**Battery-powered crop-spraying multicopter**

**Who and why**
- A state plant-protection office buys by tender for village spray crews. They work small, wet or steep plots that tractors can't enter.
- Each target is proved at an acceptance trial. Crews do daily work without tools.

**Volume**
- 100 craft a year.

**Payload and flight**
- 12 litre tank, 12 kg of liquid.
- Take-off mass below 25 kg, the limit of the small class. If the two conflict, the mass limit rules, but at least 8 litres must fly.
- 8 minutes in the air at permitted mass, with a fifth of the charge left.
- 44.4 V supply, to suit the crews' chargers. Lifting power in hover: 3,300 W at most.
- Loss of one rotor must allow a controlled landing.

**Spraying**
- Four nozzles with standard flat-fan tips, 3 m working width from 2 m above the crop.
- 2 litres a minute at 3 bar. The line bears 3.5 bar.
- Less than 0.1 litre left in the tank, level or 15° nose down.
- Fill level readable from outside.

**Size and handling**
- Ready to fly: 2.3 m at most over everything.
- Packed on a pickup: 1.0 x 1.0 x 0.7 m, tank and nozzles in place.
- One person packs, unpacks and changes batteries by hand.

**Landing**
- 0.5 m/s at permitted mass without damage.
- 1 m/s without the tank coming loose or leaking.

**Surroundings**
- Rain, dust, farm chemicals, rinsing after work, 0 to 45 °C.
- The pilot sees ahead. The craft senses obstacles and its height over the crop.

**Maker**
- A light-engineering firm with machining, sheet-metal work, welding, printing and assembly. Its suppliers cast, forge, mould, extrude, spin and form, and make composites, rubber parts and electronics.

## Design

**Nine litres under a 25 kg limit**

The mass limit decides this craft. I fix the take-off mass at 24.75 kg for the certificate. My estimate of the dry craft with batteries is 15.4 kg, so 9 litres fly and 0.35 kg is left. The full 12 litres would make 27.4 kg. I still build the 12 litre tank, but mark a long line at 9 litres and short ones from 5 to 8.

At 24.75 kg the weight is 243 N. Four rotors would be the simplest. Within 2.3 m they could have 0.9 m propellers and need less power than my six, but losing one brings the craft down. Eight rotors survive a loss, but two more arms add 0.9 kg in motors, controllers and tubes alone, nearly a litre of spray. I take six. If one fails, its opposite is throttled back and four carry 61 N each.

The rotors sit 700 mm from the centre with 630 mm propellers, so neighbouring tips clear by 70 mm and the span is 2,030 mm. The limit would allow 720 mm propellers on 790 mm arms, for about an eighth less power, but with longer, heavier arms. The flight time doesn't need them, but the power limit does in hot air.

Each rotor lifts 40.5 N in hover, at 3,650 rpm and 1.2 N m. That is 459 W at the shaft, or 3.24 kW for six at 85 % efficiency. The motor is a bought 62 x 15 mm outrunner set, rated 1.3 N m with 3 N m peak. Peak torque turns the propeller at 5,800 rpm and lifts 104 N, 2.6 times the weight in all. No gearbox is needed. With 12 litres, hover would take 1.33 N m, just over the rating, which is a second reason for the 9 litre line. I size pod and arm for 120 N.

Two 22.2 V, 16 Ah packs in series hold 710 Wh. Four fifths of that at 3.3 kW lasts 10 minutes. Each controller is held to 60 A, so the rotors never draw more than 360 A from packs that give 400 A. Every rotor gets its own 80 A fuse on the distribution board, not in the model yet.

**Arms that fold past one another**

Open, the craft is far too wide for the pickup, so the arms hinge 316 mm from the centre. Folding straight down fails: the nozzles hang 301 mm below the arms, so all four would meet within 15 mm of the centre line. Folding flat by 120° fails too, because a folded arm then runs straight into the next hinge. So I lean each hinge axis 25° from vertical. At the next hinge the folded arm is 316 x sin 25° x sin 120° = 116 mm lower and passes beneath. The tilted hubs end about 410 mm from the centre, so the packed craft is about 0.82 m across and 0.60 m high.

The fold is a fork and tongue in 7075 aluminium, on a 5 mm shoulder screw in bronze bushes. A collar with an M39 x 2 thread locks it by hand in four turns, then slides out along the arm. At 120 N the joint sees 120 x 0.384 = 46 N m. Hand tightening gives perhaps 0.8 kN, while keeping the faces shut even in hover would take about 1.7 kN. So the collar also works as a sleeve and hook, and 46 N m over 35 mm puts about 1.3 kN on its lip. Its play and wear are a weak spot and need an endurance test. Only friction keeps the collar from unscrewing, and an arm that comes loose in flight can bring the craft down. So before release each collar must get a catch that a thumb releases, at the cost of a few grams of spray. Its spring and its place have to be worked out: it must hold at whatever angle hand tightening ends, and let the collar slide and the arm fold, where the open collar passes the fork's thread by only about 1 mm.

The arms are bought carbon tube, 30 mm outside the fold and 32 mm inside, with 1 mm walls. At the body's edge the stub carries 120 x 0.52 = 62 N m, which is 85 MPa. The tube's supplier must confirm its strength at the key holes. Leads run inside, through a 17.5 mm hole beside the hinge. The spray hose runs underneath and crosses the hinge axis, so folding doesn't stretch it.

**Body, pods and blades**

Twelve moulded nylon half-sockets clamp the stubs between two 2 mm plates. Carbon plates would be lighter. I choose laser-cut 7075 because pressed-in nuts hold in it, and accept the mass. In a landing tilted by 3° I estimate 260 MPa in the bottom plate, which 6061 at 240 MPa would not bear. The canopy and lower shell are vacuum-formed ABS, 1.2 mm thick, because 100 a year suits simple forming tools.

Each pod is milled from aluminium. It clamps the tube, carries the motor and encloses the controller, which is bonded to a finned lid. Rubber gaskets seal lid and nose, and small drains let out what still gets in. Two 10 x 22 x 6 bearings, 17.5 mm apart between centres, hold the rotor.

The craft needs 1,200 blades and 1,200 half-sockets a year, so these repay injection moulds, as do pod noses and tank saddles. The canopy and camera brackets are laser cut and bent. The other odd-shaped holders on the tank and the legs are printed in nylon powder.

**Tank between the legs**

The tank hangs between the four legs, with the batteries on top, so the heavy things stay near the centre line. The packs lift over a 10 mm lip and slide out forwards. The tank is 332 x 342 x 176 mm, rotomoulded in HDPE with a 2 mm wall. That process makes a closed hollow body from a simple mould, and HDPE stands farm chemicals. Threaded bosses are spin-welded in afterwards. A sump 28 mm deep gathers the last liquid.

A bought 5 L/min, 3.5 bar diaphragm pump hangs below, tilted 8° so that air leaves its head by the bleed valve. Hoses are 12 mm before the pump and 8 mm after it. The nozzles hang under the side and rear pods, at 350 and 700 mm either side of the centre line. Nozzles on the front pods would repeat the rear ones' places and stand ahead of the camera.

The craft stands on rubber caps at the skids' ends. I estimate a 0.5 m/s landing at 6 g: 1,460 N, or 365 N a cap. The lever to the leg's weld is 204 mm, giving 74 N m. A 20 x 1 aluminium tube alone would reach 276 MPa. With a carbon liner bonded in after welding, the tube takes a third and sees 93 MPa, against about 105 beside a weld.

**Assembly and service**

The landing gear goes into the lower shell first, then the bottom plate with its board, the sockets and the top plate. Finished arms slide in from outside and are keyed by a screw. Deck, electronics and canopy follow, then tank, nozzles, hoses and propellers. In each pod the motor and lamp leads are long enough to be plugged in with the lid 40 mm open.

**Against the brief**

- 12 kg of liquid below 25 kg: missed, 9 litres fly. The minimum of 8 litres is met. Leads and hoses may bring the dry mass to 15.8 kg, which is 0.05 kg more than my reserve covers. The first craft must be weighed, and at 15.8 kg the long line must drop to 8.95 litres. Denser mixes are filled by weight.
- 12 litre tank: about 12.1 litres to the filler's lip on paper, to be measured on the first tank. Outside marks: readable if the HDPE is ordered uncoloured. 44.4 V: met by two 22.2 V packs, but charging both at 44.4 V needs a series lead, still to be specified.
- Span 2.3 m: met, 2.03 m. Packed size: met, about 0.82 x 0.82 x 0.60 m.
- Handling without tools: met, with hand collars, swinging blades, straps and plugs.
- 8 minutes and 3,300 W: 10 minutes and 3,240 W on paper, to be tested. Air at 45 °C is a tenth thinner than at 15 °C and takes 5 % more power, about 3,400 W. That misses the limit, so larger propellers must be worked out before release.
- Rotor loss: the four remaining motors need 1.8 N m, above rated and below peak. Control, above all in yaw, is to be tested on a tether. Neighbouring rotors turn opposite ways, so these four can't correct yaw without tilting the craft. So the flight controller is programmed to let the craft turn after a loss, and steer only tilt and lift.
- 2 L/min at 3 bar: four size 015 tips pass about 2.4, to be tested, as are the 3 m width and the line at 3.5 bar.
- Tank residue: about 0.06 litre estimated nose down, to be tested.
- Landing at 0.5 m/s: to be tested. If the craft comes down tilted I estimate 101 MPa at a leg's weld, so there is hardly any margin, and leg and skid need thicker walls if the measured shock passes 6 g. At 1 m/s the legs will bend for good and need inspection. The tank hangs from them, so the pull on its saddles and bosses must be calculated. Whether the tank stays tight is to be tested.
- Rain, dust, chemicals, rinsing and temperature: to be tested. EPDM swells in oil-based mixes, so the tank's two gaskets must first change to FKM.
- Camera, obstacle radar and height radar: fitted. Their function is to be tested.
- 100 a year: the processes suit it, but the machining hours for 600 pods and folds aren't worked out yet.

A sure lock on the arms is missed as long as friction alone holds the collars. The model doesn't have their catch yet, and no craft is released without it.

design.py (build123d, millimetres) builds the pieces and their assembly, and ends with product, the parts list, where each made piece names the folder of its shop programs. Its other words: bodies: what moves as one, the first standing still; joins: how the copies of a body hold; joints: a tree, each at 0 in the pose drawn; stops: copies that meet at the end of a range; couples: gears, screws, belts and cables; cables: drawn only; order: each copy with the way it comes from, and how far; show: about six seconds of the product at work; comes_out: pulls right out; carries: the load of its use; yearly: how many are made in a year; spec: the ratings, loads, sizes and flows of such a product; drives: what moves each axis; tools: tool points with their payload; balances: it walks, flies, swims or balances. Part 1 of 5:

FILE: design.py
"""Six-rotor crop sprayer with folding arms, a 12 litre tank and four drop nozzles."""
import functools
import math

from build123d import *


# Skeleton. The nose points to -y. Body sizes count z from the plane of the arms.
ARMS = 6
ARM_STEP = 360 / ARMS
ARM_Z = 464
ROTOR_R = 700
FOLD_R = 316
FOLD_LEAN = 25  # each arm dips under the next as it folds
FOLD_RANGE = 120
ROTOR_ANGLES = (95, 144, 28, 88, 146, 26)  # arms 1, 3 and 5 turn anticlockwise
SPRAY_ARMS = range(4)  # the two front pods carry no nozzle
CLEAR = {3: 3.4, 4: 4.5, 5: 5.5}  # clearance holes
PITCH = {3: 0.5, 4: 0.7, 5: 0.8, 6: 1}
GLUE_GAP = 0.2  # on the diameter
GASKET_FREE, GASKET_T = 1, 0.8  # flat EPDM, squeezed by 20 %
GASKET_LAP = 1  # the lid's gasket reaches so far past the wall, into the room
DRAFT = 1  # of the injection-moulded pieces

# Shells
BODY_R, BODY_FLAT = 187, 30  # to the flat at each arm, and half its width
SHELL_WALL, SHELL_SCATTER, CANOPY_SCATTER = 1.2, 0.15, 0.2  # a formed wall varies, so its fittings are drawn on the thickest one
SHELL_RIM, SHELL_KNEE, SHELL_FLOOR = 20, -24, -34
SHELL_DRAFT, SHELL_CHAMFER = 3, 9
ARM_HOLE, LEG_HOLE, CAMERA_HOLE, MAST_HOLE = 35, 32, 9, 7
SEAL_W, SEAL_T, SEAL_FREE = 3, 2, 2.8  # foam, squeezed by 29 %
CANOPY_RIM, CANOPY_DRAFT, CANOPY_SCREW_Z = SHELL_RIM + SEAL_T, 3, 29
CANOPY_ARMS = range(4)  # a screw through the skirt over each side and rear arm
FRONT_SCREW_R, FRONT_SCREW_Z, FRONT_LEAN = 182.7, 34, 35  # over the front arms the skirt is low, and a black screw through the facet above it holds the nose on the seal
# The canopy's right half. Its skirt rises over the arms and dips between them: place along the rim, in corners from the nose, and height
CANOPY_SKIRT = {"nose": (0, 25), "cheek": (1, 30), "waist": (1.6, 24), "wing_front": (2, 37), "wing_back": (3, 37), "flank": (3.5, 24), "hip": (4, 35), "stern": (5, 35), "tail": (5.5, 24)}
SKIRT_SINK, CORNER_SINK = 0.6, 1.3  # in walls: how far the inside lies under the skirt's top, and at most under a corner
CANOPY_POINTS = {
    "visor": (48, -155, 57), "brow": (44, -151, 73), "temple": (117, -145, 37), "bulge": (135, -72, 58),
    "tongue_foot": (21, -96, 86), "tongue": (18, -93, 93), "crown_front": (33, -28, 99), "crown_side": (61, -8, 98), "crown_back": (57, 30, 102), "crown_tail": (42, 46, 103),
    "root_front": (96, -17, 79), "root_back": (96, 30, 77), "valley": (134, 54, 52), "neck": (86, 60, 75), "shoulder": (121, 86, 70),
    "nape": (42, 88, 79), "rump": (90, 132, 60), "croup": (48, 156, 61),
}
CANOPY_FACETS = (  # a corner with a dash lies in the left half
    "nose' nose visor visor'", "nose cheek visor", "visor' visor brow brow'", "visor cheek temple brow",
    "brow' brow tongue_foot tongue_foot'", "brow temple bulge tongue_foot", "tongue_foot bulge root_front crown_front", "crown_front root_front crown_side",
    "tongue_foot' tongue_foot tongue tongue'", "tongue_foot crown_front tongue", "tongue' tongue crown_front crown_front'",
    "crown_front' crown_front crown_side crown_side'", "crown_side' crown_side crown_back crown_back'", "crown_back' crown_back crown_tail crown_tail'",
    "cheek waist bulge temple", "waist wing_front bulge", "bulge wing_front root_front", "wing_front wing_back root_back root_front", "root_front root_back crown_back crown_side",
    "root_back wing_back valley", "wing_back flank valley", "root_back valley shoulder neck", "valley flank shoulder", "flank hip shoulder", "crown_back root_back neck crown_tail",
    "crown_tail neck nape", "crown_tail' crown_tail nape nape'", "neck shoulder rump nape", "shoulder hip rump", "nape rump croup", "nape' nape croup croup'",
    "rump hip stern croup", "stern tail croup", "croup' croup tail",
)
CANOPY_BOWS = {  # how far the middle of a crease stands off its chord
    "nose visor": (0, -2.5, 2), "visor visor'": (0, -3, 3), "visor cheek": (1, 0, 2), "brow brow'": (0, -3, 2), "brow temple": (2, 0, 5), "brow tongue_foot": (0, 0, 1), "temple bulge": (0, 0, 3),
    "bulge tongue_foot": (0, 0, 7), "crown_front root_front": (0, 0, 1),
}

PLATE_T = 2
PLATE_R, PLATE_FLAT = 180, 27
CHORD_IN, CHORD_OUT, BRACE_IN, BRACE_OUT = 122, 134, 82, 90  # the top plate, from the centre: a chord joins each socket to the next, and a brace to the next but one
PAD_BAR, PAD_SPINE = 12, 14  # over a socket it keeps a bar across each end and a spine between them
OPEN_BAYS, DECK_LAND, DECK_LAND_Y = (0, 2, 3, 5), (54, 36), 102
LAND_WINDOW, STRUT_FOOT = ((20, 98), (40, CHORD_IN)), 17  # a strut runs from each of the deck's screws to the middle of the next socket; it leaves the brace so far beside that arm
BOTTOM_WAIST, WAIST_HALF, WINDOW_CORNER = 162, 54, 6
BOARD_WINDOW, SOCKET_WINDOW = (86, 46), (28, 42)  # the bottom plate's windows
SIDE_WINDOW, END_WINDOW = ((53, 22), (96, 40), (126, 22)), ((8, 48), (42, 122), (52, 150))  # the grommets lie under the end windows
CORNER_WINDOW = ((7, 32), (42, 32), (86, 66), (84, 98), (47, 119))
SOCKET_IN, SOCKET_L, SOCKET_W, SOCKET_H = 130, 50, 50, 18.5
SOCKET_SPLIT, SOCKET_WALL, SOCKET_LIP, SOCKET_LEAD = 0.2, 2.5, 2, 1  # the stub is pushed in against the lip
SOCKET_PEGS, SOCKET_DOWEL = [(-19, 0), (19, 0)], 20  # pegs locate each half in its plate and on the other half
PEG_D, PEG_L, PEG_HOLE = 4, 1.8, 4.3
SOCKET_R = SOCKET_IN + SOCKET_L / 2
SOCKET_BOLTS = [(x, y) for x in (-19, 19) for y in (-20.5, 20.5)]
TOP_Z, BOTTOM_Z = SOCKET_H + PLATE_T, -SOCKET_H - PLATE_T
CLINCH_HOLE, CLINCH_H = 4.2, 1.5
BRACKET_T, BRACKET_BEND, BRACKET_TOP, BRACKET_TAB = 1.5, 1.5, 33, 16
FRONT_BEND, FRONT_TAB, FRONT_EDGE, FRONT_GAP = 4, 10, 4.5, 0.6  # the front brackets; their holes lie so far from the edge, and their screws draw the bowed facet down by the gap
DECK_W, DECK_L, DECK_T, DECK_BEND = 62, 192, 2, 2  # a channel, whose first mode lies above the blades' beat
DECK_FLANGE_H, DECK_FLANGE_L = 14, 150
DECK_WINDOW_W, DECK_WINDOWS = 34, ((-62, 22), (0, 56), (62, 22))  # y and length, one under each unit
DECK_SCREWS = [(x, y) for x in (-21, 21) for y in (-90, 90)]
GROMMET_HOLE = 25
GROMMET_Y = 105  # one ahead of the centre, one behind it
MAIN_D, POWER_D, PHASE_D, LOOM_D, SENSOR_D, SIGNAL_D, LAMP_D = 7.5, 4.2, 2.8, 4, 3.4, 2.4, 1.2  # leads; the main ones are 16 mm2
FRONT_LEADS = [(-4.5, -3, LOOM_D), (4.5, 1, LOOM_D)]  # x, y and diameter in the grommet: obstacle radar, pump
REAR_LEADS = [(-4.5, -3, MAIN_D), (4.5, -3, MAIN_D), (-2.5, 5.5, SENSOR_D), (2.5, 5.5, SIGNAL_D)]  # minus, plus, height radar, flow meter
CAMERA_LEADS = [(0, -1.7, SIGNAL_D), (0, 1.7, SIGNAL_D)]  # supply, video
ARM_LEADS = [(3, -5, POWER_D), (-3, -5, POWER_D), (0, 1, SIGNAL_D)]  # y, z and diameter in a pod's passage: plus, minus, signal
VOLTS, SAG = 44.4, 8  # two 6S packs in series, and what they lose in a burst
ROTOR_AMPS, ROTOR_FUSE = 60, 80  # each controller is set to draw no more; 3 N m at 5,800 rpm takes 59 A at 85 % efficiency
BOARD_R, BOARD_T, BOARD_LIFT = 70, 2, 10  # distribution board
BOARD_SCREWS = [(x, y) for x in (-48, 48) for y in (-27.5, 27.5)]
BOARD_STUDS = [(-17, 0), (17, 0)]  # minus, plus
BOARD_TAPS = [(-14.5, -67), (0, -67), (14.5, -67)]  # power module, camera, pump
BOARD_SOCKET_R, BOARD_PIN_R, BOARD_PIN_Y, BOARD_PIN_HOLE = 66, 54, 3.6, 2.7  # XT60 sockets
TAP_PIN_Y = 8  # XT30 sockets
STUD_W, STUD_ROWS, STUD_PITCH, STUD_HOLE = 23, 9, 2.54, 1.475  # an M6 terminal on 81 press-fit pins

# Arms, of roll-wrapped carbon tube
STUB_D, TUBE_D, TUBE_WALL = 32, 30, 1
STUB_IN = SOCKET_IN + SOCKET_LIP
FOLD_D, FOLD_THREAD, FOLD_PITCH, FOLD_NECK = 36.5, 39, 2, 35  # the collar's seat, and its M39 x 2 thread on the fork
FOLD_INNER_L, FOLD_FLANGE_L, FORK_SPIGOT, TONGUE_SPIGOT = 33, 12, 35, 46
FOLD_WEB, FOLD_SPIGOT_WALL = 11, 1.5
FORK_MOUTH, FORK_MOUTH_L = 28, 18  # past the key screw the spigot is bored thinner
TONGUE_RECESS, TONGUE_RECESS_Z = 26, (26, 48)  # inside the spigot, between its root and the key screw
FORK_RECESS, FORK_RECESS_Z = 31, (-31, -19)  # inside the neck
HOLLOW_D, HOLLOW_Y, TONGUE_HOLLOW = 30.5, -0.5, 8  # away from the hinge each joint face is hollowed right through, to a rim; so deep in the tongue, the hollow narrows to its bore
PIN_D, PIN_OFF, PIN_SHOULDER, PIN_THREAD, PIN_SEAT = 5, 11, 14, 6, 7.5  # pivot screw inside the collar
PIN_HEAD, PIN_HEAD_H, PIN_HEAD_ROOM = 8, 2.5, 5.5
BUSH_D, BUSH_L, BUSH_FLANGE = 6, 3.5, 0.5
KNUCKLE, KNUCKLE_DEEP, KNUCKLE_STEP, TONGUE = 5, 8.7, 11, 7
KNUCKLE_PLAY, KNUCKLE_ROOM, KNUCKLE_CORNER = 0.02, 9, 3.2
LEAD_HOLE, LEAD_OFF, LEAD_EDGE = 17.5, -3.5, 0.4  # an XT60 plug passes
PELLET_D, PELLET_L, PELLET_Z = 3, 4, -15  # nylon pellet that locks the collar's thread
COLLAR_D, COLLAR_FROM, COLLAR_LIP, COLLAR_EYE = 43, -19, 2, TUBE_D + 0.6
COLLAR_BORE, COLLAR_TO, COLLAR_RELIEF, COLLAR_TRAVEL = FOLD_D + 0.1, FOLD_FLANGE_L + COLLAR_LIP, 17, 36  # the thread's relief runs on to the tongue's seat
FLUTES, FLUTE_D, FLUTE_DEEP, FLUTE_L = 18, 6, 0.8, 20  # the collar's knurl is cut as flutes
FORK_KEY, TONGUE_KEY, POD_KEY, KEY_HOLE = -44, 53, -66, 3.2  # three screws on top of the arm clock fork, tongue and pod
TIE_R = (246, 572)  # cable ties that carry the hose

# Pod. Its sizes count from the rotor's axis, x outward.
POD_TOP, POD_BOTTOM, POD_ROOF = 13, -15, 2
POD_PLAN = ((-50, 27), (-22, 36), (12, 36), (32, 27))
POD_ROOM = ((-47, 20), (-40, 20), (-40, 28.5), (-21.5, 34.4), (11.5, 34.4), (23.5, 29), (23.5, 15.5), (30.4, 15.5))  # between the posts that take the screws
POD_LOFT, POD_LOFT_Z = ((-47, 26.7), (-21.8, 34.8), (11.7, 34.8), (30.8, 26.2)), -5.5  # over the posts the room is undercut to a wall of 1.2
POD_BACK, POD_FRONT = POD_PLAN[0][0], POD_PLAN[-1][0]
POD_CORNER, POD_ROOM_CORNER, POD_LOFT_CORNER = 30, 3.2, 11.5
SLEEVE_END, SLEEVE_D, SLEEVE_SEAT = -96, 33, -54
SLEEVE_BORE = TUBE_D + 0.15  # the tube, good to 0.1, slides in to the shoulder before the slit is drawn shut
KEEL_W, KEEL_Z, KEEL_GAPS = 12, -20, 7  # the fins run on under the tube clamp
RIDGE_W, RIDGE_Z = 6, 17.5  # on top of the clamp, for the key screw's thread and head
LUG_Y, LUG_H, LUG_BLEND, LUG_SEAT = -23, 6.5, 6.5, 5
CLAMP_SCREWS = [(-89, -19), (-75, -19)]
SLIT, SLIT_SAW, SLIT_END = 1.5, 50, (-73, -38)
POD_PASSAGE, POD_EYE, LAMP_HOLE = 19, 19, 6
DRAIN_D, ARM_DRAIN_X = 2.5, -60  # through tube and keel, ahead of the passage's seal
LID_DRAINS = [(-42, 0), (18.5, -27), (18.5, 27)]  # between fins; one lies lowest when the arm is folded
LID_SCREWS = [(x, s * y) for x, y in ((-45.5, 23.5), (27.5, 24)) for s in (-1, 1)]
LID_Z, LID_T, LID_FIN, LID_TIP = POD_BOTTOM - GASKET_T, 1.2, 3.3, (44, 24)
LID_PAD, LID_PAD_BORE = 36, 24  # a ring, on which the nozzle's mount is screwed
FIN_FIRST, FIN_PITCH, FIN_GAP, FIN_COUNT, LID_SINK = -48, 6, 5, 16, 6.4
NOSE_TIP, NOSE_FACE, NOSE_SEAT, NOSE_WALL, NOSE_TOP = 56, 49, 34.5, 2.2, POD_TOP - 0.4
NOSE_SCREWS = [(-18.5, -8.5), (18.5, -8.5)]
LENS_W, LENS_H, LENS_T, LENS_Z = 26, 9, 2, -9
LAMP_W, LAMP_H, LAMP_T, LAMP_X, LAMP_Z = 27, 18, 1, 36, -4
LAMP_PADS = [(-1.8, 4.5), (1.8, 4.5)]

# Motor: a 62 x 15 outrunner in two sealed bearings 6900-2RS
BEARING_BORE, BEARING_D, BEARING_W = 10, 22, 6
JOURNAL, BEARING_SEAT = BEARING_BORE + 0.005, BEARING_D - 0.005  # k5 and K7; shoulders hold both rings along the axis
BASE_D, BASE_T, BASE_PILOT, BASE_BOSS, BASE_TOP, BASE_LIP = 75, 2, 26, 38, 37, 19
BASE_FOOT = POD_TOP - 1
BASE_PCD = 32
RELIEF_R, RELIEF_W, RELIEF_DEEP, RELIEF_SWEEP = 27.5, 16, 1.2, 115  # the flange is hollowed from below, each way from the nose; over the phases' seal it stays whole
SCALLOP_R, SCALLOP_W, SCALLOP_SWEEP = 20.5, 12, 20  # between its screws the boss is cut back to a shoulder for the stator
PHASE_X, PHASE_SLOT_L, PHASE_SLOT_W, PHASE_PITCH = -26, 25, 10, 6  # the phases' MR60 plug, 20 x 8, passes through base and roof
GLAND_LAND, GLAND_DEEP, GLAND_FREE = 3, 1.2, 1.5  # round the slot the base squeezes the phases' split seal by 20 %
STATOR_D, STATOR_BORE, STATOR_H, STATOR_Z, SLOTS, POLES = 62, 27, 15, 20.5, 24, 28
BEARING_TOP, BASE_SEAT = STATOR_Z + STATOR_H, STATOR_BORE - 0.04
BELL_D, BELL_BORE, BELL_SHOULDER, BELL_RIM, BELL_SEAT, BELL_ROOF, BELL_TOP = 75, 73, 71, 16, 36.5, 40, 45
DISH_W, DISH_RINGS = 10, ((20, 2.8), (25, 2.1), (30, 1.4))  # radius and depth: the crown is thinned from inside, round the hub's seat
BELL_FLAT, BELL_VENTS, VENT_H, VENT_SAW, VENT_DEEP = 36, 9, 3, 25, 5  # the crown is closed; the air is flung out through slots under it
YOKE_BORE, MAGNET_BORE, MAGNET_H = 69, 63, 17
SHAFT_HEAD, SHAFT_HEAD_H, SHAFT_END, SHAFT_TAP, SHAFT_HOLLOW = 14, 2.5, BASE_FOOT + 0.2, 11, 32
BELL_EYE, SHAFT_PRESS = 11, 0.04

# Propeller. The blades are paired by mass, and each rotor is balanced with its hub.
PROP_D, PIVOT_R, PIVOT_D, PIVOT_SINK, PIVOT_THREAD, PIVOT_HEAD = 630, 26, 8, 1.5, 6, 16
HUB_T, HUB_GAP, HUB_END, HUB_W, HUB_PLATE_T, HUB_PCD = 7.5, 7.5, 12.5, 28, 3, 23
HUB_WAIST, HUB_CORNER = 17, 4
MOAT_R, MOAT_W, MOAT_DEEP = 8, 5, 4  # the hub is hollowed from below, round each pivot's thread
POST_D, POST_SINK = 7, 0.5  # four posts keep the plates apart and stop the folded blades
ROOT_R, ROOT_T, ROOT_L, ROOT_BUSH, BLADE_WASHER = 14, 6.5, 14, 12, 0.4  # a bronze bush is moulded into the eye
ROOT_RUN = (32, 8, 0.8)  # where the root has run out inside the blade: x, half width, half thickness
DRAG_BORE, DRAG_CORD, DRAG_GROOVE, DRAG_DEEP = 16, 2, 2.5, 1  # an O-ring, squeezed by 20 %, gives each blade its friction
BLADE_RANGE = 92
BLADE_L, BLADE_SHOULDER = PROP_D / 2 - PIVOT_R, PIVOT_SINK + HUB_GAP + HUB_PLATE_T
BLADE_Z = BELL_TOP + HUB_T + HUB_GAP - BLADE_WASHER - ROOT_T / 2
BLADE_ROWS = (  # from the pivot: leading edge, trailing edge, thickness, pitch angle
    (12, 10, -10, 4.4, 0), (24, 13, -16, 5.2, 7), (42, 17, -27, 4.9, 16), (66, 21, -36, 4.2, 19), (98, 21, -36, 3.9, 16.5),
    (134, 20, -32, 3.5, 13.5), (172, 18, -29, 3.1, 11), (212, 16, -25, 2.7, 9), (252, 14, -21, 2.2, 7.5), (294, 10, -15, 1.7, 6.5),
)
BLADE_EDGE, BLADE_TIP_R = 0.8, 22

# Drop nozzle, z from the underside of the pod
MOUNT_FLANGE, MOUNT_T, MOUNT_D, MOUNT_L, MOUNT_PCD, MOUNT_SPIGOT = 40, 6, 22, 54, 31, 15
MOUNT_POCKET, MOUNT_POCKET_L, MOUNT_SEAM = 19, 29, (-31, 0.8, 0.5)  # the seam's z, width and depth
PORT_Z, PORT_FLAT, PORT_FLAT_W, WATERWAY = -45, 8, 16, 6  # a flat 15 wide takes the sealing ring of the G1/8 elbow
PORT_CORE, PORT_TAP = 8.8, 6.5
ROD_D, ROD_WALL, ROD_L, ROD_GAP = 16, 1, 151, 0.3  # a drawn bore strays, so its glue gap is wider
DROP_SLEEVE_D, DROP_SLEEVE_L, DROP_SLEEVE_LAP = 21, 33, 18
NOZZLE_NECK, NOZZLE_CORD, NOZZLE_SEAT, NOZZLE_SEAT_L = 11.2, 2, 14.4, 2.8  # an O-ring on the stud's plain neck, squeezed by 20 % in the sleeve
NOZZLE_LEAD = 0.4
G18, G14 = (9.73, 0.907), (13.16, 1.337)  # ISO 228 pipe threads: diameter, pitch

# Landing gear
LEG_D, LEG_WALL, LEG_LEAN, LEG_Y = 20, 1, 22.5, 68
SKID_X, SKID_Z, SKID_L, SKID_WALL = 294, 11.8, 558, 1
LINER_D, LINER_BORE, LINER_L = LEG_D - 2 * SKID_WALL - GLUE_GAP, 14, 380  # inside the skid, past both welds and the soft metal beside them
LEG_SPAN = (ARM_Z + BOTTOM_Z - SKID_Z) / math.cos(math.radians(LEG_LEAN))
LEG_TOP_X = SKID_X - LEG_SPAN * math.sin(math.radians(LEG_LEAN))
LEG_SEAT, LEG_BOLT, LEG_EAR = 8, 40, 3
LEG_MOUNT_D, LEG_MOUNT_L, LEG_FLANGE, LEG_FLANGE_OFF, LEG_FLANGE_WEB = 28, 54, 51, 2.5, 3.5
LEG_FLANGE_T = BOTTOM_Z - SHELL_FLOOR - SHELL_WALL
LEG_INSERTS = [(LEG_FLANGE_OFF + x, y) for x in (-13, 13) for y in (-13, 13)]
LEG_SHELL_SCREWS = [(LEG_FLANGE_OFF, y) for y in (-21, 21)]
LEG_TIE_AT, HOSE_TIE_AT = 66, 140

# Tank, z from the floor
TANK_WALL, TANK_ROUND = 2, 38
TANK_X, TANK_FRONT, TANK_TOP, TANK_BOTTOM = 166, -158, 328, 152
TANK_BACK = 184  # for 12 litres up to the filler
TANK_BLANK = 60  # the hull reaches down to here before its belly is cut
TANK_PLAN = ((92, TANK_FRONT), (TANK_X, -114), (TANK_X, 120), (98, TANK_BACK))
TANK_END = ((TANK_X, TANK_BLANK), (TANK_X, 279), (128, TANK_TOP))
TANK_SIDE = ((-93, TANK_BLANK), (TANK_FRONT, 188), (TANK_FRONT, 292), (-104, TANK_TOP), (108, TANK_TOP), (TANK_BACK, 254), (TANK_BACK, 206), (30, TANK_BLANK))
BELLY, BELLY_BEND, BELLY_ROUND = ((64, TANK_BOTTOM), (88, 180), (200, 214), (200, 400)), 14, 10  # a keel between two shallow slopes
WELL_Z, WELL_FOOT, WELL_CREST = 296, 6, 12  # the packs lie in a well between two shoulders, open to the front
WELL_SIDE = ((-260, WELL_Z), (84, WELL_Z), (108, 380), (-260, 380))  # behind them a bridge carries the filler
SHOULDER_END = ((92, 240), (128, 370), (240, 370), (240, 240))  # the hull cuts each shoulder's top, front and outer side
SHOULDER_SIDE, SHOULDER_ROUND = ((-230, 240), (72, 240), (72, 270), (-148, 370), (-230, 370)), 24
RIB_Y, RIB_L, RIB_W, RIB_SLOPE = (-108, -22, 64), 156, 24, 30  # they stiffen the well's floor and carry the battery plate; the straps pass between them
SUMP_Z, SUMP_ROUND, SUMP_BLEND = 124, 6, 3  # the last liquid runs into it, nose up or nose down
SUMP_END = ((31, SUMP_Z), (39, TANK_BOTTOM + 20))
SUMP_SIDE = ((-10, SUMP_Z), (-82, TANK_BOTTOM + 20), (122, TANK_BOTTOM + 20), (50, SUMP_Z))
MOST_LITRES, LIMIT_L = 9, 70  # the long line: filled to it, the craft keeps within its certified 24.75 kg
LEVELS = {5: 222.5, 6: 232, 7: 241.5, 8: 251.5, MOST_LITRES: 261}  # litres, and the height of their ticks on the left wall
TICK_L, TICK_W, TICK_DEEP = 16, 2, 0.5
FILLER_D, FILLER_L, FILLER_HOLE, FILLER_PITCH = 60, 26, 50, 4  # at the tail
OUTLET_D, OUTLET_L, OUTLET_HOLE, OUTLET_Y, OUTLET_PITCH = 40, 16, 30, 20, 3
NECK_FLANGE, NECK_WALL = 6, 2.5  # both necks are spin-welded fittings
BOSS_D, BOSS_L, BOSS_FLANGE, BOSS_T = 12, 13, 18, 2  # blind bosses are spun into the wall
INSERT_D, INSERT_L, INSERT_HEAD, INSERT_HEAD_T = 8, 12, 11, 1  # each comes with a brass M5 insert, whose head bears what is screwed on
TRAY_HOLE, FLOAT_HOLE, SADDLE_HOLE = 9, 8, 6.6  # the tank shrinks freely, so its screws have wide holes under washers
M5_WASHER_T, HEAVY_WASHER_T = 1, 2
SADDLE_Z, SADDLE_W, SADDLE_H, SADDLE_SCREW, SADDLE_CAP = 256, 43, 32, 15.5, 13
SADDLE_X = SKID_X - (SADDLE_Z - SKID_Z) * math.tan(math.radians(LEG_LEAN))
TRAY_W, TRAY_T, TRAY_LIP, TRAY_PLAY = 202, 1.5, 10, 1  # a lip at each end stops the packs
TRAY_WINDOW, TRAY_BAR, TRAY_SLOT, TRAY_SLOT_X = (152, 78), 10, (76, 17), 88.5  # a window between each two of the tank's ribs, and a slot on each side between the straps
PAD_T = 1  # rubber between the packs and the plate
TRAY_SCREWS = [(x, y) for x in (-93, 93) for y in (-108, 64)]
PACK_W, PACK_L, PACK_H, PACK_X, PACK_Y = 80, 195, 65, 41, -22
PLUG_X = 29
STRAP_Y, STRAP_W, STRAP_T = (-82, 38), 20, 1.2
PUMP_PLATE_T, PAD_D, PAD_H = 5, 11, 4  # the pads hold M4 inserts
PUMP_PLATE_SCREWS = [(s * x, y) for x, y in ((44, -96), (48, 22)) for s in (-1, 1)]
PUMP_AT, PUMP_TILT = (-2, -96, 106), 8  # its head lies high, so that air leaves it by the valve
PUMP_DROP, FOOT_T = 30, 4
PUMP_FEET = [(x, y) for x in (22, 46) for y in (-30, 30)]
METER_AT, METER_FEET = (-75, 56), (-19, 19)
ALTIMETER_AT, ALTIMETER_FEET = (68, 62), (-27, 27)
RADAR_W, RADAR_H, RADAR_T, RADAR_LEAN, RADAR_Y, RADAR_Z = 103, 68, 14, 13, -173, 237
RADAR_SCREWS = [(x, y) for x in (-46, 46) for y in (-28.5, 28.5)]
RADAR_BOSSES = [(x, RADAR_Z) for x in (-26, 26)]

# Fittings on the body
WALL_Z = -4  # height of the camera bracket and the tail lamp
CAMERA_W, CAMERA_H, CAMERA_FRONT, CAMERA_Z, CAMERA_LAMP = 112, 40, -240, 1, 37
CAMERA_BOSS, CAMERA_PIVOT, CAMERA_SCREW = 56, 14, 17
WHIP_ANGLE, WHIP_Z, WHIP_OUT, WHIP_L = -30, -10, 28, 144
SIDE_TEE_R, SIDE_TEE_OFF, SIDE_TEE_LUG = 162, 48, 14  # under the floor, between each side arm and the rear arm next to it
MAST_R, MAST_D, MAST_FOOT, MAST_TOP, PUCK_D = 238, 7, 18, 76, 68
MAST_LEAD = (150, 8, 42)  # wall, height and offset of the hole for its lead


def along(at, way=(0, 0, 1)):
    """The place whose z axis points that way."""
    return Location(Plane(at, z_dir=way))


def polar(r, angle):
    return r * math.cos(math.radians(angle)), r * math.sin(math.radians(angle))


def circle_of(pcd, count=4, first=45):
    return [polar(pcd / 2, first + 360 * k / count) for k in range(count)]


def about_x(half):
    """An outline that is symmetric about the x axis, from its upper half."""
    return [*((x, -y) for x, y in half), *half[::-1]]


def about_y(half):
    return [*half, *((-x, y) for x, y in half[::-1])]


def round_arms(points):
    """Points given beside the first arm, repeated for all six."""
    return [tuple(Vector(*p).rotate(Axis.Z, ARM_STEP * k))[:2] for k in range(ARMS) for p in points]


def rod(at, way, d, length, mode=Mode.ADD):
    add(Solid.make_cylinder(d / 2, length, Plane(at, z_dir=way)), mode=mode)


def drill(at, way, d, depth):
    rod(at, way, d, depth, Mode.SUBTRACT)


def tapered(at, way, d, length, mode=Mode.ADD):
    """A boss or a hole that narrows by the draft."""
    add(Solid.make_cone(d / 2, d / 2 - length * math.tan(math.radians(DRAFT)), length, Plane(at, z_dir=way)), mode=mode)


def tap(at, way, d, depth):
    """A blind thread, with its core hole two pitches deeper."""
    drill(at, way, d, depth)
    drill(at, way, d - PITCH[d], depth + 2 * PITCH[d])


def outline(points, r=0, on=Plane.XY):
    """A flat polygon with rounded corners."""
    with BuildSketch() as sketch:
        area = sum(a[0] * b[1] - b[0] * a[1] for a, b in zip(points, [*points[1:], points[0]]))
        Polygon(*(points if area > 0 else points[::-1]), align=None)
        if r:
            fillet(sketch.vertices(), r)
    return on * sketch.face()


def block(xs, ys, zs, r=0, mode=Mode.ADD):
    """A box between two values on each axis; r rounds its upright edges."""
    corners = [(xs[0], ys[0]), (xs[1], ys[0]), (xs[1], ys[1]), (xs[0], ys[1])]
    extrude(outline(corners, r, Plane.XY.offset(zs[0])), zs[1] - zs[0], dir=(0, 0, 1), mode=mode)


def spun(profile, at=Location(), mode=Mode.ADD):
    """A profile of (radius, z), turned about the z axis of a place."""
    add(at * Solid.revolve(outline(profile, on=Plane.XZ), 360, Axis.Z), mode=mode)


def ring(outside, bore, length, edge=0):
    with BuildPart() as part:
        Cylinder(outside / 2, length, align=(Align.CENTER, Align.CENTER, Align.MIN))
        if edge:
            chamfer(part.edges().filter_by(GeomType.CIRCLE), edge)
        drill((0, 0, 0), (0, 0, 1), bore, length)
    return part.part


# ---------------------------------------------------------------- shells

def body_corners(inset=0.0):
    """The twelve corners of the body's plan, from the front right one round."""
    flat = BODY_FLAT - inset * math.tan(math.radians(ARM_STEP / 4))
    corners = round_arms([(BODY_R - inset, -flat), (BODY_R - inset, flat)])
    return corners[-2:] + corners[:-2]


def shell_inset(z):
    return (SHELL_RIM - z) * math.tan(math.radians(SHELL_DRAFT))


def on_wall(angle, z, across=0):
    """The place on the lower shell's outside, midway between two arms; z points out and x runs level."""
    apothem = BODY_R * math.cos(math.radians(ARM_STEP / 2)) + BODY_FLAT * math.sin(math.radians(ARM_STEP / 2))
    return Rot(0, 0, angle + 90) * Pos(across, shell_inset(z) - apothem, z) * Rot(90 + SHELL_DRAFT, 0, 0)


def on_gear(x, y):
    """The four places of a leg's fittings, with x pointing outward."""
    return [Pos(side * x, end * y) * Rot(0, 0, 90 - 90 * side) for side in (1, -1) for end in (-1, 1)]


@functools.cache
def shell_body(wall=0.0, past=0.0):
    """The lower shell as a solid, or the room inside it."""
    rows = ((SHELL_FLOOR + wall, SHELL_CHAMFER + wall / 2), (SHELL_KNEE + wall / 3, shell_inset(SHELL_KNEE) + wall), (SHELL_RIM + past, shell_inset(SHELL_RIM + past) + wall))
    with BuildPart() as part:
        loft([outline(body_corners(inset), 12 - wall, Plane.XY.offset(z)) for z, inset in rows], ruled=True)
    return part.part


ARM_PORT = Pos(BODY_R - shell_inset(0), 0, 0) * Rot(0, 90 + SHELL_DRAFT, 0)
CAMERA_HOLES = ((-CAMERA_SCREW, CLEAR[3]), (0, CAMERA_HOLE), (CAMERA_SCREW, CLEAR[3]))


def side_tee(side):
    """The place of the right (1) or left (-1) hose tee in plan; x points out, and y runs along the wall."""
    return Rot(0, 0, 90 - side * ARM_STEP) * Pos(SIDE_TEE_R, -side * SIDE_TEE_OFF)


def shell_holes():
    """Every hole of the lower shell: a place on the outside with z pointing out, and a diameter."""
    floor = [(0, s * GROMMET_Y, GROMMET_HOLE) for s in (-1, 1)]
    floor += [(*tuple((side_tee(side) * Pos(-SIDE_TEE_LUG, 0)).position)[:2], CLEAR[3]) for side in (1, -1)]
    leg_x = (LEG_FLANGE_T + SHELL_WALL / 2) * math.tan(math.radians(LEG_LEAN))
    for leg in on_gear(LEG_TOP_X, LEG_Y):
        floor += [(*tuple((leg * Pos(x, y)).position)[:2], d) for x, y, d in [(leg_x, 0, LEG_HOLE), *((x, y, CLEAR[3]) for x, y in LEG_SHELL_SCREWS)]]
    holes = [(along((x, y, SHELL_FLOOR), (0, 0, -1)), d) for x, y, d in floor]
    holes += [(Rot(0, 0, ARM_STEP * k) * ARM_PORT, ARM_HOLE) for k in range(ARMS)]
    holes += [(on_wall(-90, WALL_Z, x), d) for x, d in CAMERA_HOLES]
    return holes + [(on_wall(WHIP_ANGLE, WHIP_Z), 6.5), (on_wall(90, WALL_Z), 12.2), (on_wall(*MAST_LEAD), MAST_HOLE)]


def pierce(holes):
    add([place * Pos(0, 0, -3) * Solid.make_cylinder(d / 2, 6) for place, d in holes], mode=Mode.SUBTRACT)


def make_lower_shell():
    with BuildPart() as part:
        add(shell_body())
        add(shell_body(SHELL_WALL, 1), mode=Mode.SUBTRACT)
        pierce(shell_holes())
    return part.part


def on_rim(place, z, wall=0.0):
    """A point of the canopy's drafted skirt, so many corners from the nose; with a wall, of its inside."""
    corners, k = body_corners(wall + (z - CANOPY_RIM) * math.tan(math.radians(CANOPY_DRAFT))), math.floor(place)
    a, b = (Vector(*corners[n % len(corners)], z) for n in (k, k + 1))
    return a + (b - a) * (place - k)


def opposite(name):
    return name if name == "tail" else name[:-1] if name.endswith("'") else name + "'"


def both_halves(named):
    """Vectors of the right half, and their mirror images; a key names one corner or several."""
    named = {frozenset(key.split()): Vector(v) for key, v in named.items()}
    return {**{frozenset(map(opposite, key)): Vector(-v.X, v.Y, v.Z) for key, v in named.items()}, **named}


def canopy_net(wall=0.0):
    """Each facet as its corners and the bows of its creases; with a wall, those of the inside."""
    skirt = lambda wall: both_halves({name: on_rim(place, z - SKIRT_SINK * wall, wall) for name, (place, z) in CANOPY_SKIRT.items()})
    right = [facet.split() for facet in CANOPY_FACETS]
    left = [[opposite(n) for n in facet[::-1]] for facet in right if set(facet) != set(map(opposite, facet))]
    facets = [[frozenset([n]) for n in facet] for facet in right + left]
    at, bows, normals = {**skirt(0), **both_halves(CANOPY_POINTS)}, both_halves(CANOPY_BOWS), {}
    bow = lambda a, b: bows.get(a | b, Vector())
    for facet in facets:
        for before, corner, after in zip(facet[-1:] + facet, facet, facet[1:] + facet):
            ways = [at[n] - at[corner] + bow(n, corner) * 4 for n in (after, before)]
            normals.setdefault(corner, []).append(ways[0].cross(ways[1]).normalized())
    for corner, around in normals.items():  # it sinks until it lies one wall under each of its facets, or as nearly as it can
        sink = Vector()
        for _ in range(30):
            sink += sum((n * (wall - sink.dot(n)) for n in around), Vector()) / len(around)
        at[corner] -= sink * min(1, CORNER_SINK * wall / (sink.length or 1))
    at.update(skirt(wall))
    return [([at[n] for n in facet], [bow(a, b) for a, b in zip(facet, facet[1:] + facet)]) for facet in facets]


def facet_face(corners, bows):
    """Flat if it can be, else a patch that is stretched between its bowed creases."""
    a, b, c, d = (corners + corners[-1:])[:4]
    if not any(bow.length for bow in bows) and abs((b - a).cross(c - a).normalized().dot(d - a)) < 1e-7:
        return Face(Wire.make_polygon(corners))
    bows = bows if len(bows) == 4 else [*bows[:2], Vector(), bows[2]]
    ab, bc, cd, da = ((p + q) / 2 + bow * 2 for p, q, bow in zip((a, b, c, d), (b, c, d, a), bows))
    return Face.make_bezier_surface([[a, ab, b], [da, (ab + bc + cd + da) / 2 - (a + b + c + d) / 4, bc], [d, cd, c]])


@functools.cache
def canopy_body(wall=0.0, past=0.0):
    """The canopy as a solid, or the room inside it: facets, skirt and the rim's plane."""
    count = 2 * ARMS
    tops = sorted({(place, z) for right, z in CANOPY_SKIRT.values() for place in (right, count - 1 - right, count + right)})
    rim = [on_rim(k, CANOPY_RIM - past, wall) for k in range(count + 1)]
    skirt = [[rim[k + 1], rim[k], *(on_rim(place, z - SKIRT_SINK * wall, wall) for place, z in tops if k <= place <= k + 1)] for k in range(count)]
    return Solid(Shell([*(facet_face(*facet) for facet in canopy_net(wall)), *(Face(Wire.make_polygon(p)) for p in [*skirt, rim[:-1]])])).fix()


CANOPY_SEAT = BODY_R - (CANOPY_SCREW_Z - CANOPY_RIM) * math.tan(math.radians(CANOPY_DRAFT))
CANOPY_SCREW = Pos(CANOPY_SEAT, 0, CANOPY_SCREW_Z) * Rot(0, 90 - CANOPY_DRAFT, 0)
FRONT_SCREW = Pos(FRONT_SCREW_R, 0, FRONT_SCREW_Z) * Rot(0, 90 - FRONT_LEAN, 0)


def canopy_holes():
    return [(Rot(0, 0, ARM_STEP * k) * (CANOPY_SCREW if k in CANOPY_ARMS else FRONT_SCREW), CLEAR[3]) for k in range(ARMS)]


def make_canopy():
    with BuildPart() as part:
        add(canopy_body())
        add(canopy_body(SHELL_WALL, 1), mode=Mode.SUBTRACT)
        pierce(canopy_holes())
    return part.part


# ---------------------------------------------------------------- core

ARM_BOLTS = round_arms([(SOCKET_R + x, y) for x, y in SOCKET_BOLTS])
LOCATING_SCREWS = round_arms([(SOCKET_R, 0)])
PLATE_PEGS = round_arms([(SOCKET_R + x, y) for x, y in SOCKET_PEGS])
LEG_BOLTS = [tuple((leg * Pos(*p)).position)[:2] for leg in on_gear(LEG_TOP_X, LEG_Y) for p in LEG_INSERTS]


def cut_holes(points, d):
    with Locations(*points):
        Circle(d / 2, mode=Mode.SUBTRACT)


def crossing(*lines):
    """Where two lines meet; each is given by its distance from the centre and the direction of that distance."""
    (p, (a, b)), (q, (c, d)) = ((distance, polar(1, angle)) for distance, angle in lines)
    return (p * d - q * b) / (a * d - b * c), (q * a - p * c) / (a * d - b * c)


def top_plate_sketch():
    """A truss. At nose and tail a land on two struts carries the deck's end; the bus hub lies on the rear chord."""
    near, far, chord = SOCKET_IN + PAD_BAR, SOCKET_IN + SOCKET_L - PAD_BAR, (CHORD_IN, ARM_STEP / 2)
    pad = [crossing((CHORD_OUT, ARM_STEP / 2), (near, 0)), (near, PAD_SPINE / 2), (far, PAD_SPINE / 2), (far, PLATE_FLAT), (PLATE_R, PLATE_FLAT)]
    before_socket = about_x([crossing((x, 0), (BRACE_IN, ARM_STEP)) for x in (BRACE_OUT, SOCKET_IN)])
    beside_strut = [tuple(Vector(p).rotate(Axis.Z, ARM_STEP))[:2] for p in (*before_socket[:2], (SOCKET_IN, 0), (BRACE_OUT, STRUT_FOOT))]
    braces = (BRACE_OUT, 0), (BRACE_OUT, ARM_STEP)
    bay = outline([crossing(*braces), *(crossing(brace, chord) for brace in braces)], WINDOW_CORNER / 2)
    with BuildSketch() as sketch:
        add(outline(round_arms(about_x(pad)), WINDOW_CORNER / 2))
        add(outline(round_arms([crossing((BRACE_IN, 0), (BRACE_IN, ARM_STEP))]), WINDOW_CORNER), mode=Mode.SUBTRACT)
        add([Rot(0, 0, ARM_STEP * k) * bay for k in OPEN_BAYS], mode=Mode.SUBTRACT)
        with GridLocations(0, 2 * DECK_LAND_Y, 1, 2):
            RectangleRounded(*DECK_LAND, WINDOW_CORNER)
        for window in (before_socket, about_y(LAND_WINDOW), beside_strut, [(-x, y) for x, y in beside_strut]):
            with PolarLocations(0, 2):
                add(outline(window, WINDOW_CORNER), mode=Mode.SUBTRACT)
        cut_holes(ARM_BOLTS, CLEAR[3])
        cut_holes(LOCATING_SCREWS + DECK_SCREWS, CLINCH_HOLE)
        cut_holes(PLATE_PEGS, PEG_HOLE)
    return sketch.face()


def make_top_plate():
    with BuildPart() as part:
        extrude(top_plate_sketch(), PLATE_T, dir=(0, 0, 1))
    return part.part


def bottom_plate_sketch():
    """Whole along both sides, where the legs stand; between them ties, braces, and four spokes to the board."""
    x, y, _ = Vector(BOTTOM_WAIST, -WAIST_HALF).rotate(Axis.Z, ARM_STEP / 2)
    with BuildSketch() as sketch:
        add(outline(round_arms(about_x([(x, y), (PLATE_R, PLATE_FLAT)])), 5))
        RectangleRounded(*BOARD_WINDOW, WINDOW_CORNER, mode=Mode.SUBTRACT)
        for window in (about_x(SIDE_WINDOW), about_y(END_WINDOW), CORNER_WINDOW, [(-x, y) for x, y in CORNER_WINDOW]):
            with PolarLocations(0, 2):
                add(outline(window, WINDOW_CORNER), mode=Mode.SUBTRACT)
        with PolarLocations(SOCKET_R, ARMS):
            RectangleRounded(*SOCKET_WINDOW, WINDOW_CORNER, mode=Mode.SUBTRACT)
        with Locations(*on_gear(LEG_TOP_X + LEG_FLANGE_OFF, LEG_Y)):
            Circle(9, mode=Mode.SUBTRACT)
        cut_holes(LEG_BOLTS, CLEAR[4])
        cut_holes(BOARD_SCREWS, CLEAR[3])
        cut_holes(ARM_BOLTS, CLINCH_HOLE)
        cut_holes(PLATE_PEGS, PEG_HOLE)
    return sketch.face()


def make_bottom_plate():
    with BuildPart() as part:
        extrude(bottom_plate_sketch(), PLATE_T, dir=(0, 0, 1))
    return part.part


def peg(length):
    with BuildPart() as part:
        spun([(0, 0), (PEG_D / 2, 0), (PEG_D / 2 - 0.05, length - 0.5), (PEG_D / 2 - 0.5, length), (0, length)])
    return part.part

def socket_body():
    """Half an arm socket, uncored: the tube's axis is x, and the plate lies on its top."""
    with BuildPart() as part:
        with BuildSketch(Plane.XY.offset(SOCKET_H)):
            RectangleRounded(SOCKET_L, SOCKET_W, 4)
        extrude(amount=SOCKET_SPLIT - SOCKET_H, taper=DRAFT)
        end, r = SOCKET_L / 2, STUB_D / 2
        spun([(0, -end), (r - 1.5, -end), (r - 1.5, SOCKET_LIP - end - 0.2), (r, SOCKET_LIP - end), (r, end - 2 * SOCKET_LEAD), (r + SOCKET_LEAD, end), (0, end)], Rot(0, 90, 0), Mode.SUBTRACT)
        add(Pos(0, SOCKET_DOWEL, SOCKET_SPLIT) * Rot(180, 0, 0) * peg(PEG_L + 2 * SOCKET_SPLIT))
    return part.part


def socket_coring():
    """Pockets that keep the walls even, and the screw holes."""
    with BuildPart() as part:
        top = Plane.XY.offset(SOCKET_H)
        for side in (-1, 1):
            extrude(outline([(-14.5, side * 7), (14.5, side * 7), (14.5, side * 22.5), (-14.5, side * 22.5)], 1.5, top), SOCKET_H - 3, dir=(0, 0, -1), taper=DRAFT)
            for end in (-1, 1):
                extrude(outline([(end * 16.5, side * 7), (end * 22.5, side * 7), (end * 22.5, side * 16.5), (end * 16.5, side * 16.5)], 1.5, top), SOCKET_H - 3, dir=(0, 0, -1), taper=DRAFT)
        drill((-SOCKET_L, 0, 0), (1, 0, 0), STUB_D + 2 * SOCKET_WALL - 1, 2 * SOCKET_L)
        for x, y in [(0, 0), *SOCKET_BOLTS]:
            add(Solid.make_cone(CLEAR[3] / 2, CLEAR[3] / 2 + 0.2, SOCKET_H, Plane((x, y, 0))))
        tapered((0, -SOCKET_DOWEL, 3), (0, 0, -1), PEG_HOLE + 0.1, 3)
    return part.part


def make_arm_socket():
    with BuildPart() as part:
        add(socket_body())
        add(socket_coring(), mode=Mode.SUBTRACT)
        add([Pos(x, y, SOCKET_H) * peg(PEG_L) for x, y in SOCKET_PEGS])
    return part.part


BRACKET_FACE = CANOPY_SCREW * Pos(0, 0, -SHELL_WALL - 0.1)  # the tab's outside, at its hole
BRACKET_HEEL = BRACKET_FACE.position.X + (BRACKET_FACE.position.Z - TOP_Z) * math.tan(math.radians(CANOPY_DRAFT))
BRACKET_BOLT_X, BRACKET_BOLT_Y = SOCKET_R + SOCKET_BOLTS[-1][0], SOCKET_BOLTS[-1][1]
BRACKET_FOOT = (BRACKET_BOLT_X - 5.5, BRACKET_BOLT_X + 5.5, BRACKET_BOLT_Y + 5.5)


def make_canopy_bracket():
    """Its origin lies on the top plate, under the tab's outside."""
    lean = math.tan(math.radians(CANOPY_DRAFT))
    heel, high = BRACKET_HEEL, BRACKET_TOP - TOP_Z
    inner = BRACKET_T / math.cos(math.radians(CANOPY_DRAFT))
    back, front, half = BRACKET_FOOT[0] - heel, BRACKET_FOOT[1] - heel, BRACKET_FOOT[2]
    with BuildPart() as part:
        with BuildSketch(Plane.XZ) as side:
            Polygon((front, 0), (0, 0), (-high * lean, high), (-high * lean - inner, high), (-BRACKET_T * lean - inner, BRACKET_T), (front, BRACKET_T), align=None)
            fillet(side.vertices().sort_by_distance((0, 0, 0))[0], BRACKET_BEND + BRACKET_T)
            fillet(side.vertices().sort_by_distance((-inner, BRACKET_T, 0))[0], BRACKET_BEND)
        extrude(amount=BRACKET_TAB / 2, both=True)
        block((back, front), (-half, half), (0, BRACKET_T), 3)
        for y in (-BRACKET_BOLT_Y, BRACKET_BOLT_Y):
            drill((BRACKET_BOLT_X - heel, y, 0), (0, 0, 1), CLEAR[3], BRACKET_T)
        pierce([(Pos(-heel, 0, -TOP_Z) * BRACKET_FACE, CLINCH_HOLE)])
    return part.part


FRONT_FACE = FRONT_SCREW * Pos(0, 0, -SHELL_WALL - FRONT_GAP)  # the tab's outside, at its hole
FRONT_RISE = (FRONT_FACE.position.Z - TOP_Z) / math.cos(math.radians(FRONT_LEAN))  # along the tab, from its heel to its hole
FRONT_HEEL = FRONT_FACE.position.X + FRONT_RISE * math.sin(math.radians(FRONT_LEAN))
FRONT_BOLT_X = BRACKET_BOLT_X - FRONT_HEEL


def front_foot_sketch():
    """A bar under the socket's two outer bolts."""
    with BuildSketch() as sketch:
        with Locations((FRONT_BOLT_X, 0)):
            RectangleRounded(2 * FRONT_EDGE, 2 * (BRACKET_BOLT_Y + FRONT_EDGE), 3)
        cut_holes(about_x([(FRONT_BOLT_X, BRACKET_BOLT_Y)]), CLEAR[3])
    return sketch.face()


def make_front_bracket():
    """Its tab leans back under the canopy's facet; the origin lies on the top plate, in line with the tab's outside."""
    (x, z), (dx, dz) = polar(FRONT_RISE + FRONT_EDGE, 90 + FRONT_LEAN), polar(BRACKET_T, FRONT_LEAN)
    corner = (-BRACKET_T * math.tan(math.radians(90 + FRONT_LEAN) / 2), BRACKET_T)
    with BuildPart() as part:
        with BuildSketch(Plane.XZ) as side:
            Polygon((FRONT_BOLT_X, 0), (0, 0), (x, z), (x - dx, z - dz), corner, (FRONT_BOLT_X, BRACKET_T), align=None)
            fillet(side.vertices().sort_by_distance((0, 0))[0], FRONT_BEND + BRACKET_T)
            fillet(side.vertices().sort_by_distance(corner)[0], FRONT_BEND)
        extrude(amount=FRONT_TAB / 2, both=True)
        extrude(front_foot_sketch(), BRACKET_T, dir=(0, 0, 1))
        pierce([(Pos(-FRONT_HEEL, 0, -TOP_Z) * FRONT_FACE, CLINCH_HOLE)])
    return part.part


def deck_sketch():
    """The web, between the bends."""
    with BuildSketch() as sketch:
        RectangleRounded(DECK_W - 2 * (DECK_BEND + DECK_T), DECK_L, 4)
        cut_holes(DECK_SCREWS, CLEAR[3])
    return sketch.face()


def deck_windows():
    with BuildSketch() as sketch:
        for y, long in DECK_WINDOWS:
            with Locations((0, y)):
                RectangleRounded(DECK_WINDOW_W, long, WINDOW_CORNER)
    return sketch.sketch


def make_deck():
    """Its ends lie on the top plate, z = 0, and its flanges hang in that plate's opening."""
    half, t, low = DECK_W / 2, DECK_T, DECK_T - DECK_FLANGE_H
    with BuildPart() as part:
        with BuildSketch(Plane.XZ) as end:
            add(outline(about_y([(half - t, 0), (half - t, low), (half, low), (half, t)])))
            fillet(end.vertices().group_by(Axis.Y)[1], DECK_BEND)
            fillet(end.vertices().group_by(Axis.Y)[-1], DECK_BEND + t)
        extrude(amount=DECK_FLANGE_L / 2, both=True)
        extrude(deck_sketch(), t, dir=(0, 0, 1))
        extrude(deck_windows(), t, dir=(0, 0, 1), mode=Mode.SUBTRACT)
    return part.part


BOARD_OUTLINE = circle_of(2 * BOARD_R / math.cos(math.radians(15)), 12, 15)


def make_distribution_board():
    with BuildPart() as part:
        with BuildSketch():
            add(outline(BOARD_OUTLINE))
            cut_holes(BOARD_SCREWS, 3.2)
            cut_holes(round_arms(about_x([(BOARD_PIN_R, BOARD_PIN_Y)])), BOARD_PIN_HOLE)
            cut_holes([(x + s * 2.5, y + TAP_PIN_Y) for x, y in BOARD_TAPS for s in (-1, 1)], 1.9)
            with Locations(*BOARD_STUDS), GridLocations(STUD_PITCH, STUD_PITCH, STUD_ROWS, STUD_ROWS):
                Circle(STUD_HOLE / 2, mode=Mode.SUBTRACT)
        extrude(amount=BOARD_T)
    return part.part


# ---------------------------------------------------------------- arm: z runs outward, and the hinge lies toward +y

STUB_L = FOLD_R - FOLD_INNER_L - STUB_IN
TUBE_L = ROTOR_R + SLEEVE_SEAT - FOLD_R - FOLD_FLANGE_L


FOLD_UP = Vector(*polar(1, -FOLD_LEAN))  # the top of the arm


STUB_KEYS = [r - STUB_IN for r in (SOCKET_R, FOLD_R + FORK_KEY)]  # from the inner end
TUBE_KEYS = [r - FOLD_R - FOLD_FLANGE_L for r in (FOLD_R + TONGUE_KEY, ROTOR_R + POD_KEY)]
TUBE_DRAIN = TUBE_L + ARM_DRAIN_X - SLEEVE_SEAT


def make_arm_stub():
    """Its supplier drills both holes in one setting, on the top line; x points down."""
    with BuildPart() as part:
        add(ring(STUB_D, STUB_D - 2 * TUBE_WALL, STUB_L))
        for z in STUB_KEYS:
            drill((0, 0, z), (-1, 0, 0), KEY_HOLE, STUB_D)
    return part.part


def make_arm_tube():
    """Its supplier drills the two holes on the top line and the drain in one setting; x points down."""
    with BuildPart() as part:
        add(ring(TUBE_D, TUBE_D - 2 * TUBE_WALL, TUBE_L))
        for z in TUBE_KEYS:
            drill((0, 0, z), (-1, 0, 0), KEY_HOLE, TUBE_D)
        drill((0, 0, TUBE_DRAIN), (1, 0, 0), KEY_HOLE, TUBE_D)
    return part.part


FOLD_INNER_BORE, FOLD_OUTER_BORE = STUB_D - 2 * (TUBE_WALL + FOLD_SPIGOT_WALL), TUBE_D - 2 * (TUBE_WALL + FOLD_SPIGOT_WALL)
FORK_END, TONGUE_END = -FOLD_INNER_L - FORK_SPIGOT, FOLD_FLANGE_L + TONGUE_SPIGOT
FORK_GAP = TONGUE + 2 * (BUSH_FLANGE + KNUCKLE_PLAY)
KNUCKLE_IN, KNUCKLE_OUT = PIN_OFF - KNUCKLE, PIN_OFF + KNUCKLE
PIN_BORE = PIN_SHOULDER + 0.5  # the shoulder doesn't seat, so the screw squeezes the fork


def fold_inner_profile():
    """From the tip of the lugs over seat and thread, round to the end of the spigot."""
    seat, crest, neck, spigot = FOLD_D / 2, FOLD_THREAD / 2, FOLD_NECK / 2, (STUB_D - 2 * TUBE_WALL - GLUE_GAP) / 2
    lead = crest - seat
    return [(seat - 0.5, KNUCKLE), (seat, KNUCKLE - 0.5), (seat, -KNUCKLE_STEP + lead), (crest, -KNUCKLE_STEP), (crest, COLLAR_FROM), (neck, COLLAR_FROM - crest + neck),
            (neck, -FOLD_INNER_L + 1), (neck - 1, -FOLD_INNER_L), (spigot, -FOLD_INNER_L), (spigot, FORK_END + 0.5), (spigot - 0.5, FORK_END)]


def lead_way(inward):
    """The hole for the leads through a half's web, its mouth broken."""
    r = LEAD_HOLE / 2
    spun([(0, 0), (r + LEAD_EDGE, 0), (r, LEAD_EDGE), (r, FOLD_WEB), (0, FOLD_WEB)], along((0, LEAD_OFF, 0), (0, 0, inward)), Mode.SUBTRACT)


def face_hollow(d=HOLLOW_D):
    """The half of a joint face that lies away from the hinge, inside its rim."""
    with BuildSketch() as sketch:
        Circle(d / 2)
        split(bisect_by=Plane.XZ.offset(-HOLLOW_Y))
        fillet(sketch.vertices().group_by(Axis.Y)[-1], KNUCKLE_CORNER)
    return sketch.face()


def side_room(x, zs):
    """A corner cut away beside the knuckle, from x outward."""
    block(sorted((x, math.copysign(FOLD_THREAD, x))), (PIN_OFF - KNUCKLE_ROOM, FOLD_THREAD), zs, KNUCKLE_CORNER, Mode.SUBTRACT)


def make_fold_fork():
    """The half in the stub. The collar screws onto it, and its lugs take the pivot screw."""
    r, pin = FOLD_THREAD / 2, (-PIN_SEAT, PIN_OFF, 0)
    with BuildPart() as part:
        spun([(0, KNUCKLE), *fold_inner_profile(), (0, FORK_END)])
        drill((0, 0, FORK_END), (0, 0, 1), FOLD_INNER_BORE, -FORK_END - FOLD_WEB)
        drill((0, 0, FORK_END), (0, 0, 1), FORK_MOUTH, FORK_MOUTH_L)
        drill((0, 0, FORK_RECESS_Z[0]), (0, 0, 1), FORK_RECESS, FORK_RECESS_Z[1] - FORK_RECESS_Z[0])
        block((-r, r), (-r, KNUCKLE_IN), (0, KNUCKLE), mode=Mode.SUBTRACT)
        block((-r, r), (KNUCKLE_OUT, r), (-KNUCKLE_STEP, KNUCKLE), mode=Mode.SUBTRACT)
        block((-FORK_GAP / 2, FORK_GAP / 2), (LEAD_OFF, 2 * r), (-KNUCKLE_DEEP, KNUCKLE), mode=Mode.SUBTRACT)
        side_room(-PIN_SEAT, (-PIN_HEAD_ROOM, KNUCKLE))
        lead_way(-1)
        extrude(face_hollow(), -FORK_RECESS_Z[1], dir=(0, 0, -1), mode=Mode.SUBTRACT)
        drill((-r, 0, PELLET_Z), (1, 0, 0), PELLET_D, PELLET_L)
        drill((-r, 0, PELLET_Z), (1, 0, 0), PELLET_D - 0.2, PELLET_L + 0.5)
        drill(pin, (1, 0, 0), PIN_D, PIN_BORE)
        drill(pin, (1, 0, 0), PIN_D - 0.2, PIN_BORE + 0.5)
        drill(pin, (1, 0, 0), 4, 2 * r)  # tapped M4
        drill((0, 0, FORK_KEY), FOLD_UP, 3, r)  # tapped M3
    return part.part


def fold_outer_profile():
    """From the tip of the tongue over seat and shoulder, round to the end of the spigot."""
    seat, spigot = FOLD_D / 2, (TUBE_D - 2 * TUBE_WALL - GLUE_GAP) / 2
    return [(seat - 0.5, -KNUCKLE), (seat - 0.5, 0), (seat, 0.5), (seat, FOLD_FLANGE_L - 0.5), (seat - 0.5, FOLD_FLANGE_L),
            (spigot, FOLD_FLANGE_L), (spigot, TONGUE_END - 0.5), (spigot - 0.5, TONGUE_END)]


def make_fold_tongue():
    """The half in the arm. The collar's lip pulls on its shoulder."""
    r = FOLD_THREAD / 2
    with BuildPart() as part:
        spun([(0, -KNUCKLE), *fold_outer_profile(), (0, TONGUE_END)])
        drill((0, 0, TONGUE_END), (0, 0, -1), FOLD_OUTER_BORE, TONGUE_END - FOLD_WEB)
        drill((0, 0, TONGUE_RECESS_Z[0]), (0, 0, 1), TONGUE_RECESS, TONGUE_RECESS_Z[1] - TONGUE_RECESS_Z[0])
        block((-r, r), (-r, KNUCKLE_IN), (-KNUCKLE, 0), mode=Mode.SUBTRACT)
        block((-r, r), (KNUCKLE_OUT, r), (-KNUCKLE, FOLD_FLANGE_L), mode=Mode.SUBTRACT)
        for side in (-1, 1):  # for the fork's lugs
            side_room(side * TONGUE / 2, (-KNUCKLE, KNUCKLE_DEEP))
        lead_way(1)
        for d, deep in ((HOLLOW_D, TONGUE_HOLLOW), (FOLD_OUTER_BORE, FOLD_WEB)):
            extrude(face_hollow(d), deep, dir=(0, 0, 1), mode=Mode.SUBTRACT)
        drill((-r, PIN_OFF, 0), (1, 0, 0), BUSH_D, 2 * r)
        drill((0, 0, TONGUE_KEY), FOLD_UP, 3, r)  # tapped M3
    return part.part


FLUTE_AT = circle_of(COLLAR_D + FLUTE_D - 2 * FLUTE_DEEP, FLUTES, 0)


def make_lock_collar():
    """A union nut: four turns on the fork's greased thread draw the two joint faces together. Undone, it slides out along the arm."""
    r, crest, bore, relief = COLLAR_D / 2, FOLD_THREAD / 2, COLLAR_BORE / 2, COLLAR_RELIEF - KNUCKLE_STEP
    with BuildPart() as part:
        spun([(crest, COLLAR_FROM), (r - 0.8, COLLAR_FROM), (r, COLLAR_FROM + 0.8), (r, COLLAR_TO - 1.5), (r - 1.5, COLLAR_TO), (COLLAR_EYE / 2, COLLAR_TO),
              (COLLAR_EYE / 2, FOLD_FLANGE_L), (bore, FOLD_FLANGE_L), (bore, relief), (crest, relief)])
        with BuildSketch(Plane.XY.offset(COLLAR_TO)):
            with Locations(*FLUTE_AT):
                Circle(FLUTE_D / 2)
        extrude(amount=-FLUTE_L, mode=Mode.SUBTRACT)
    return part.part
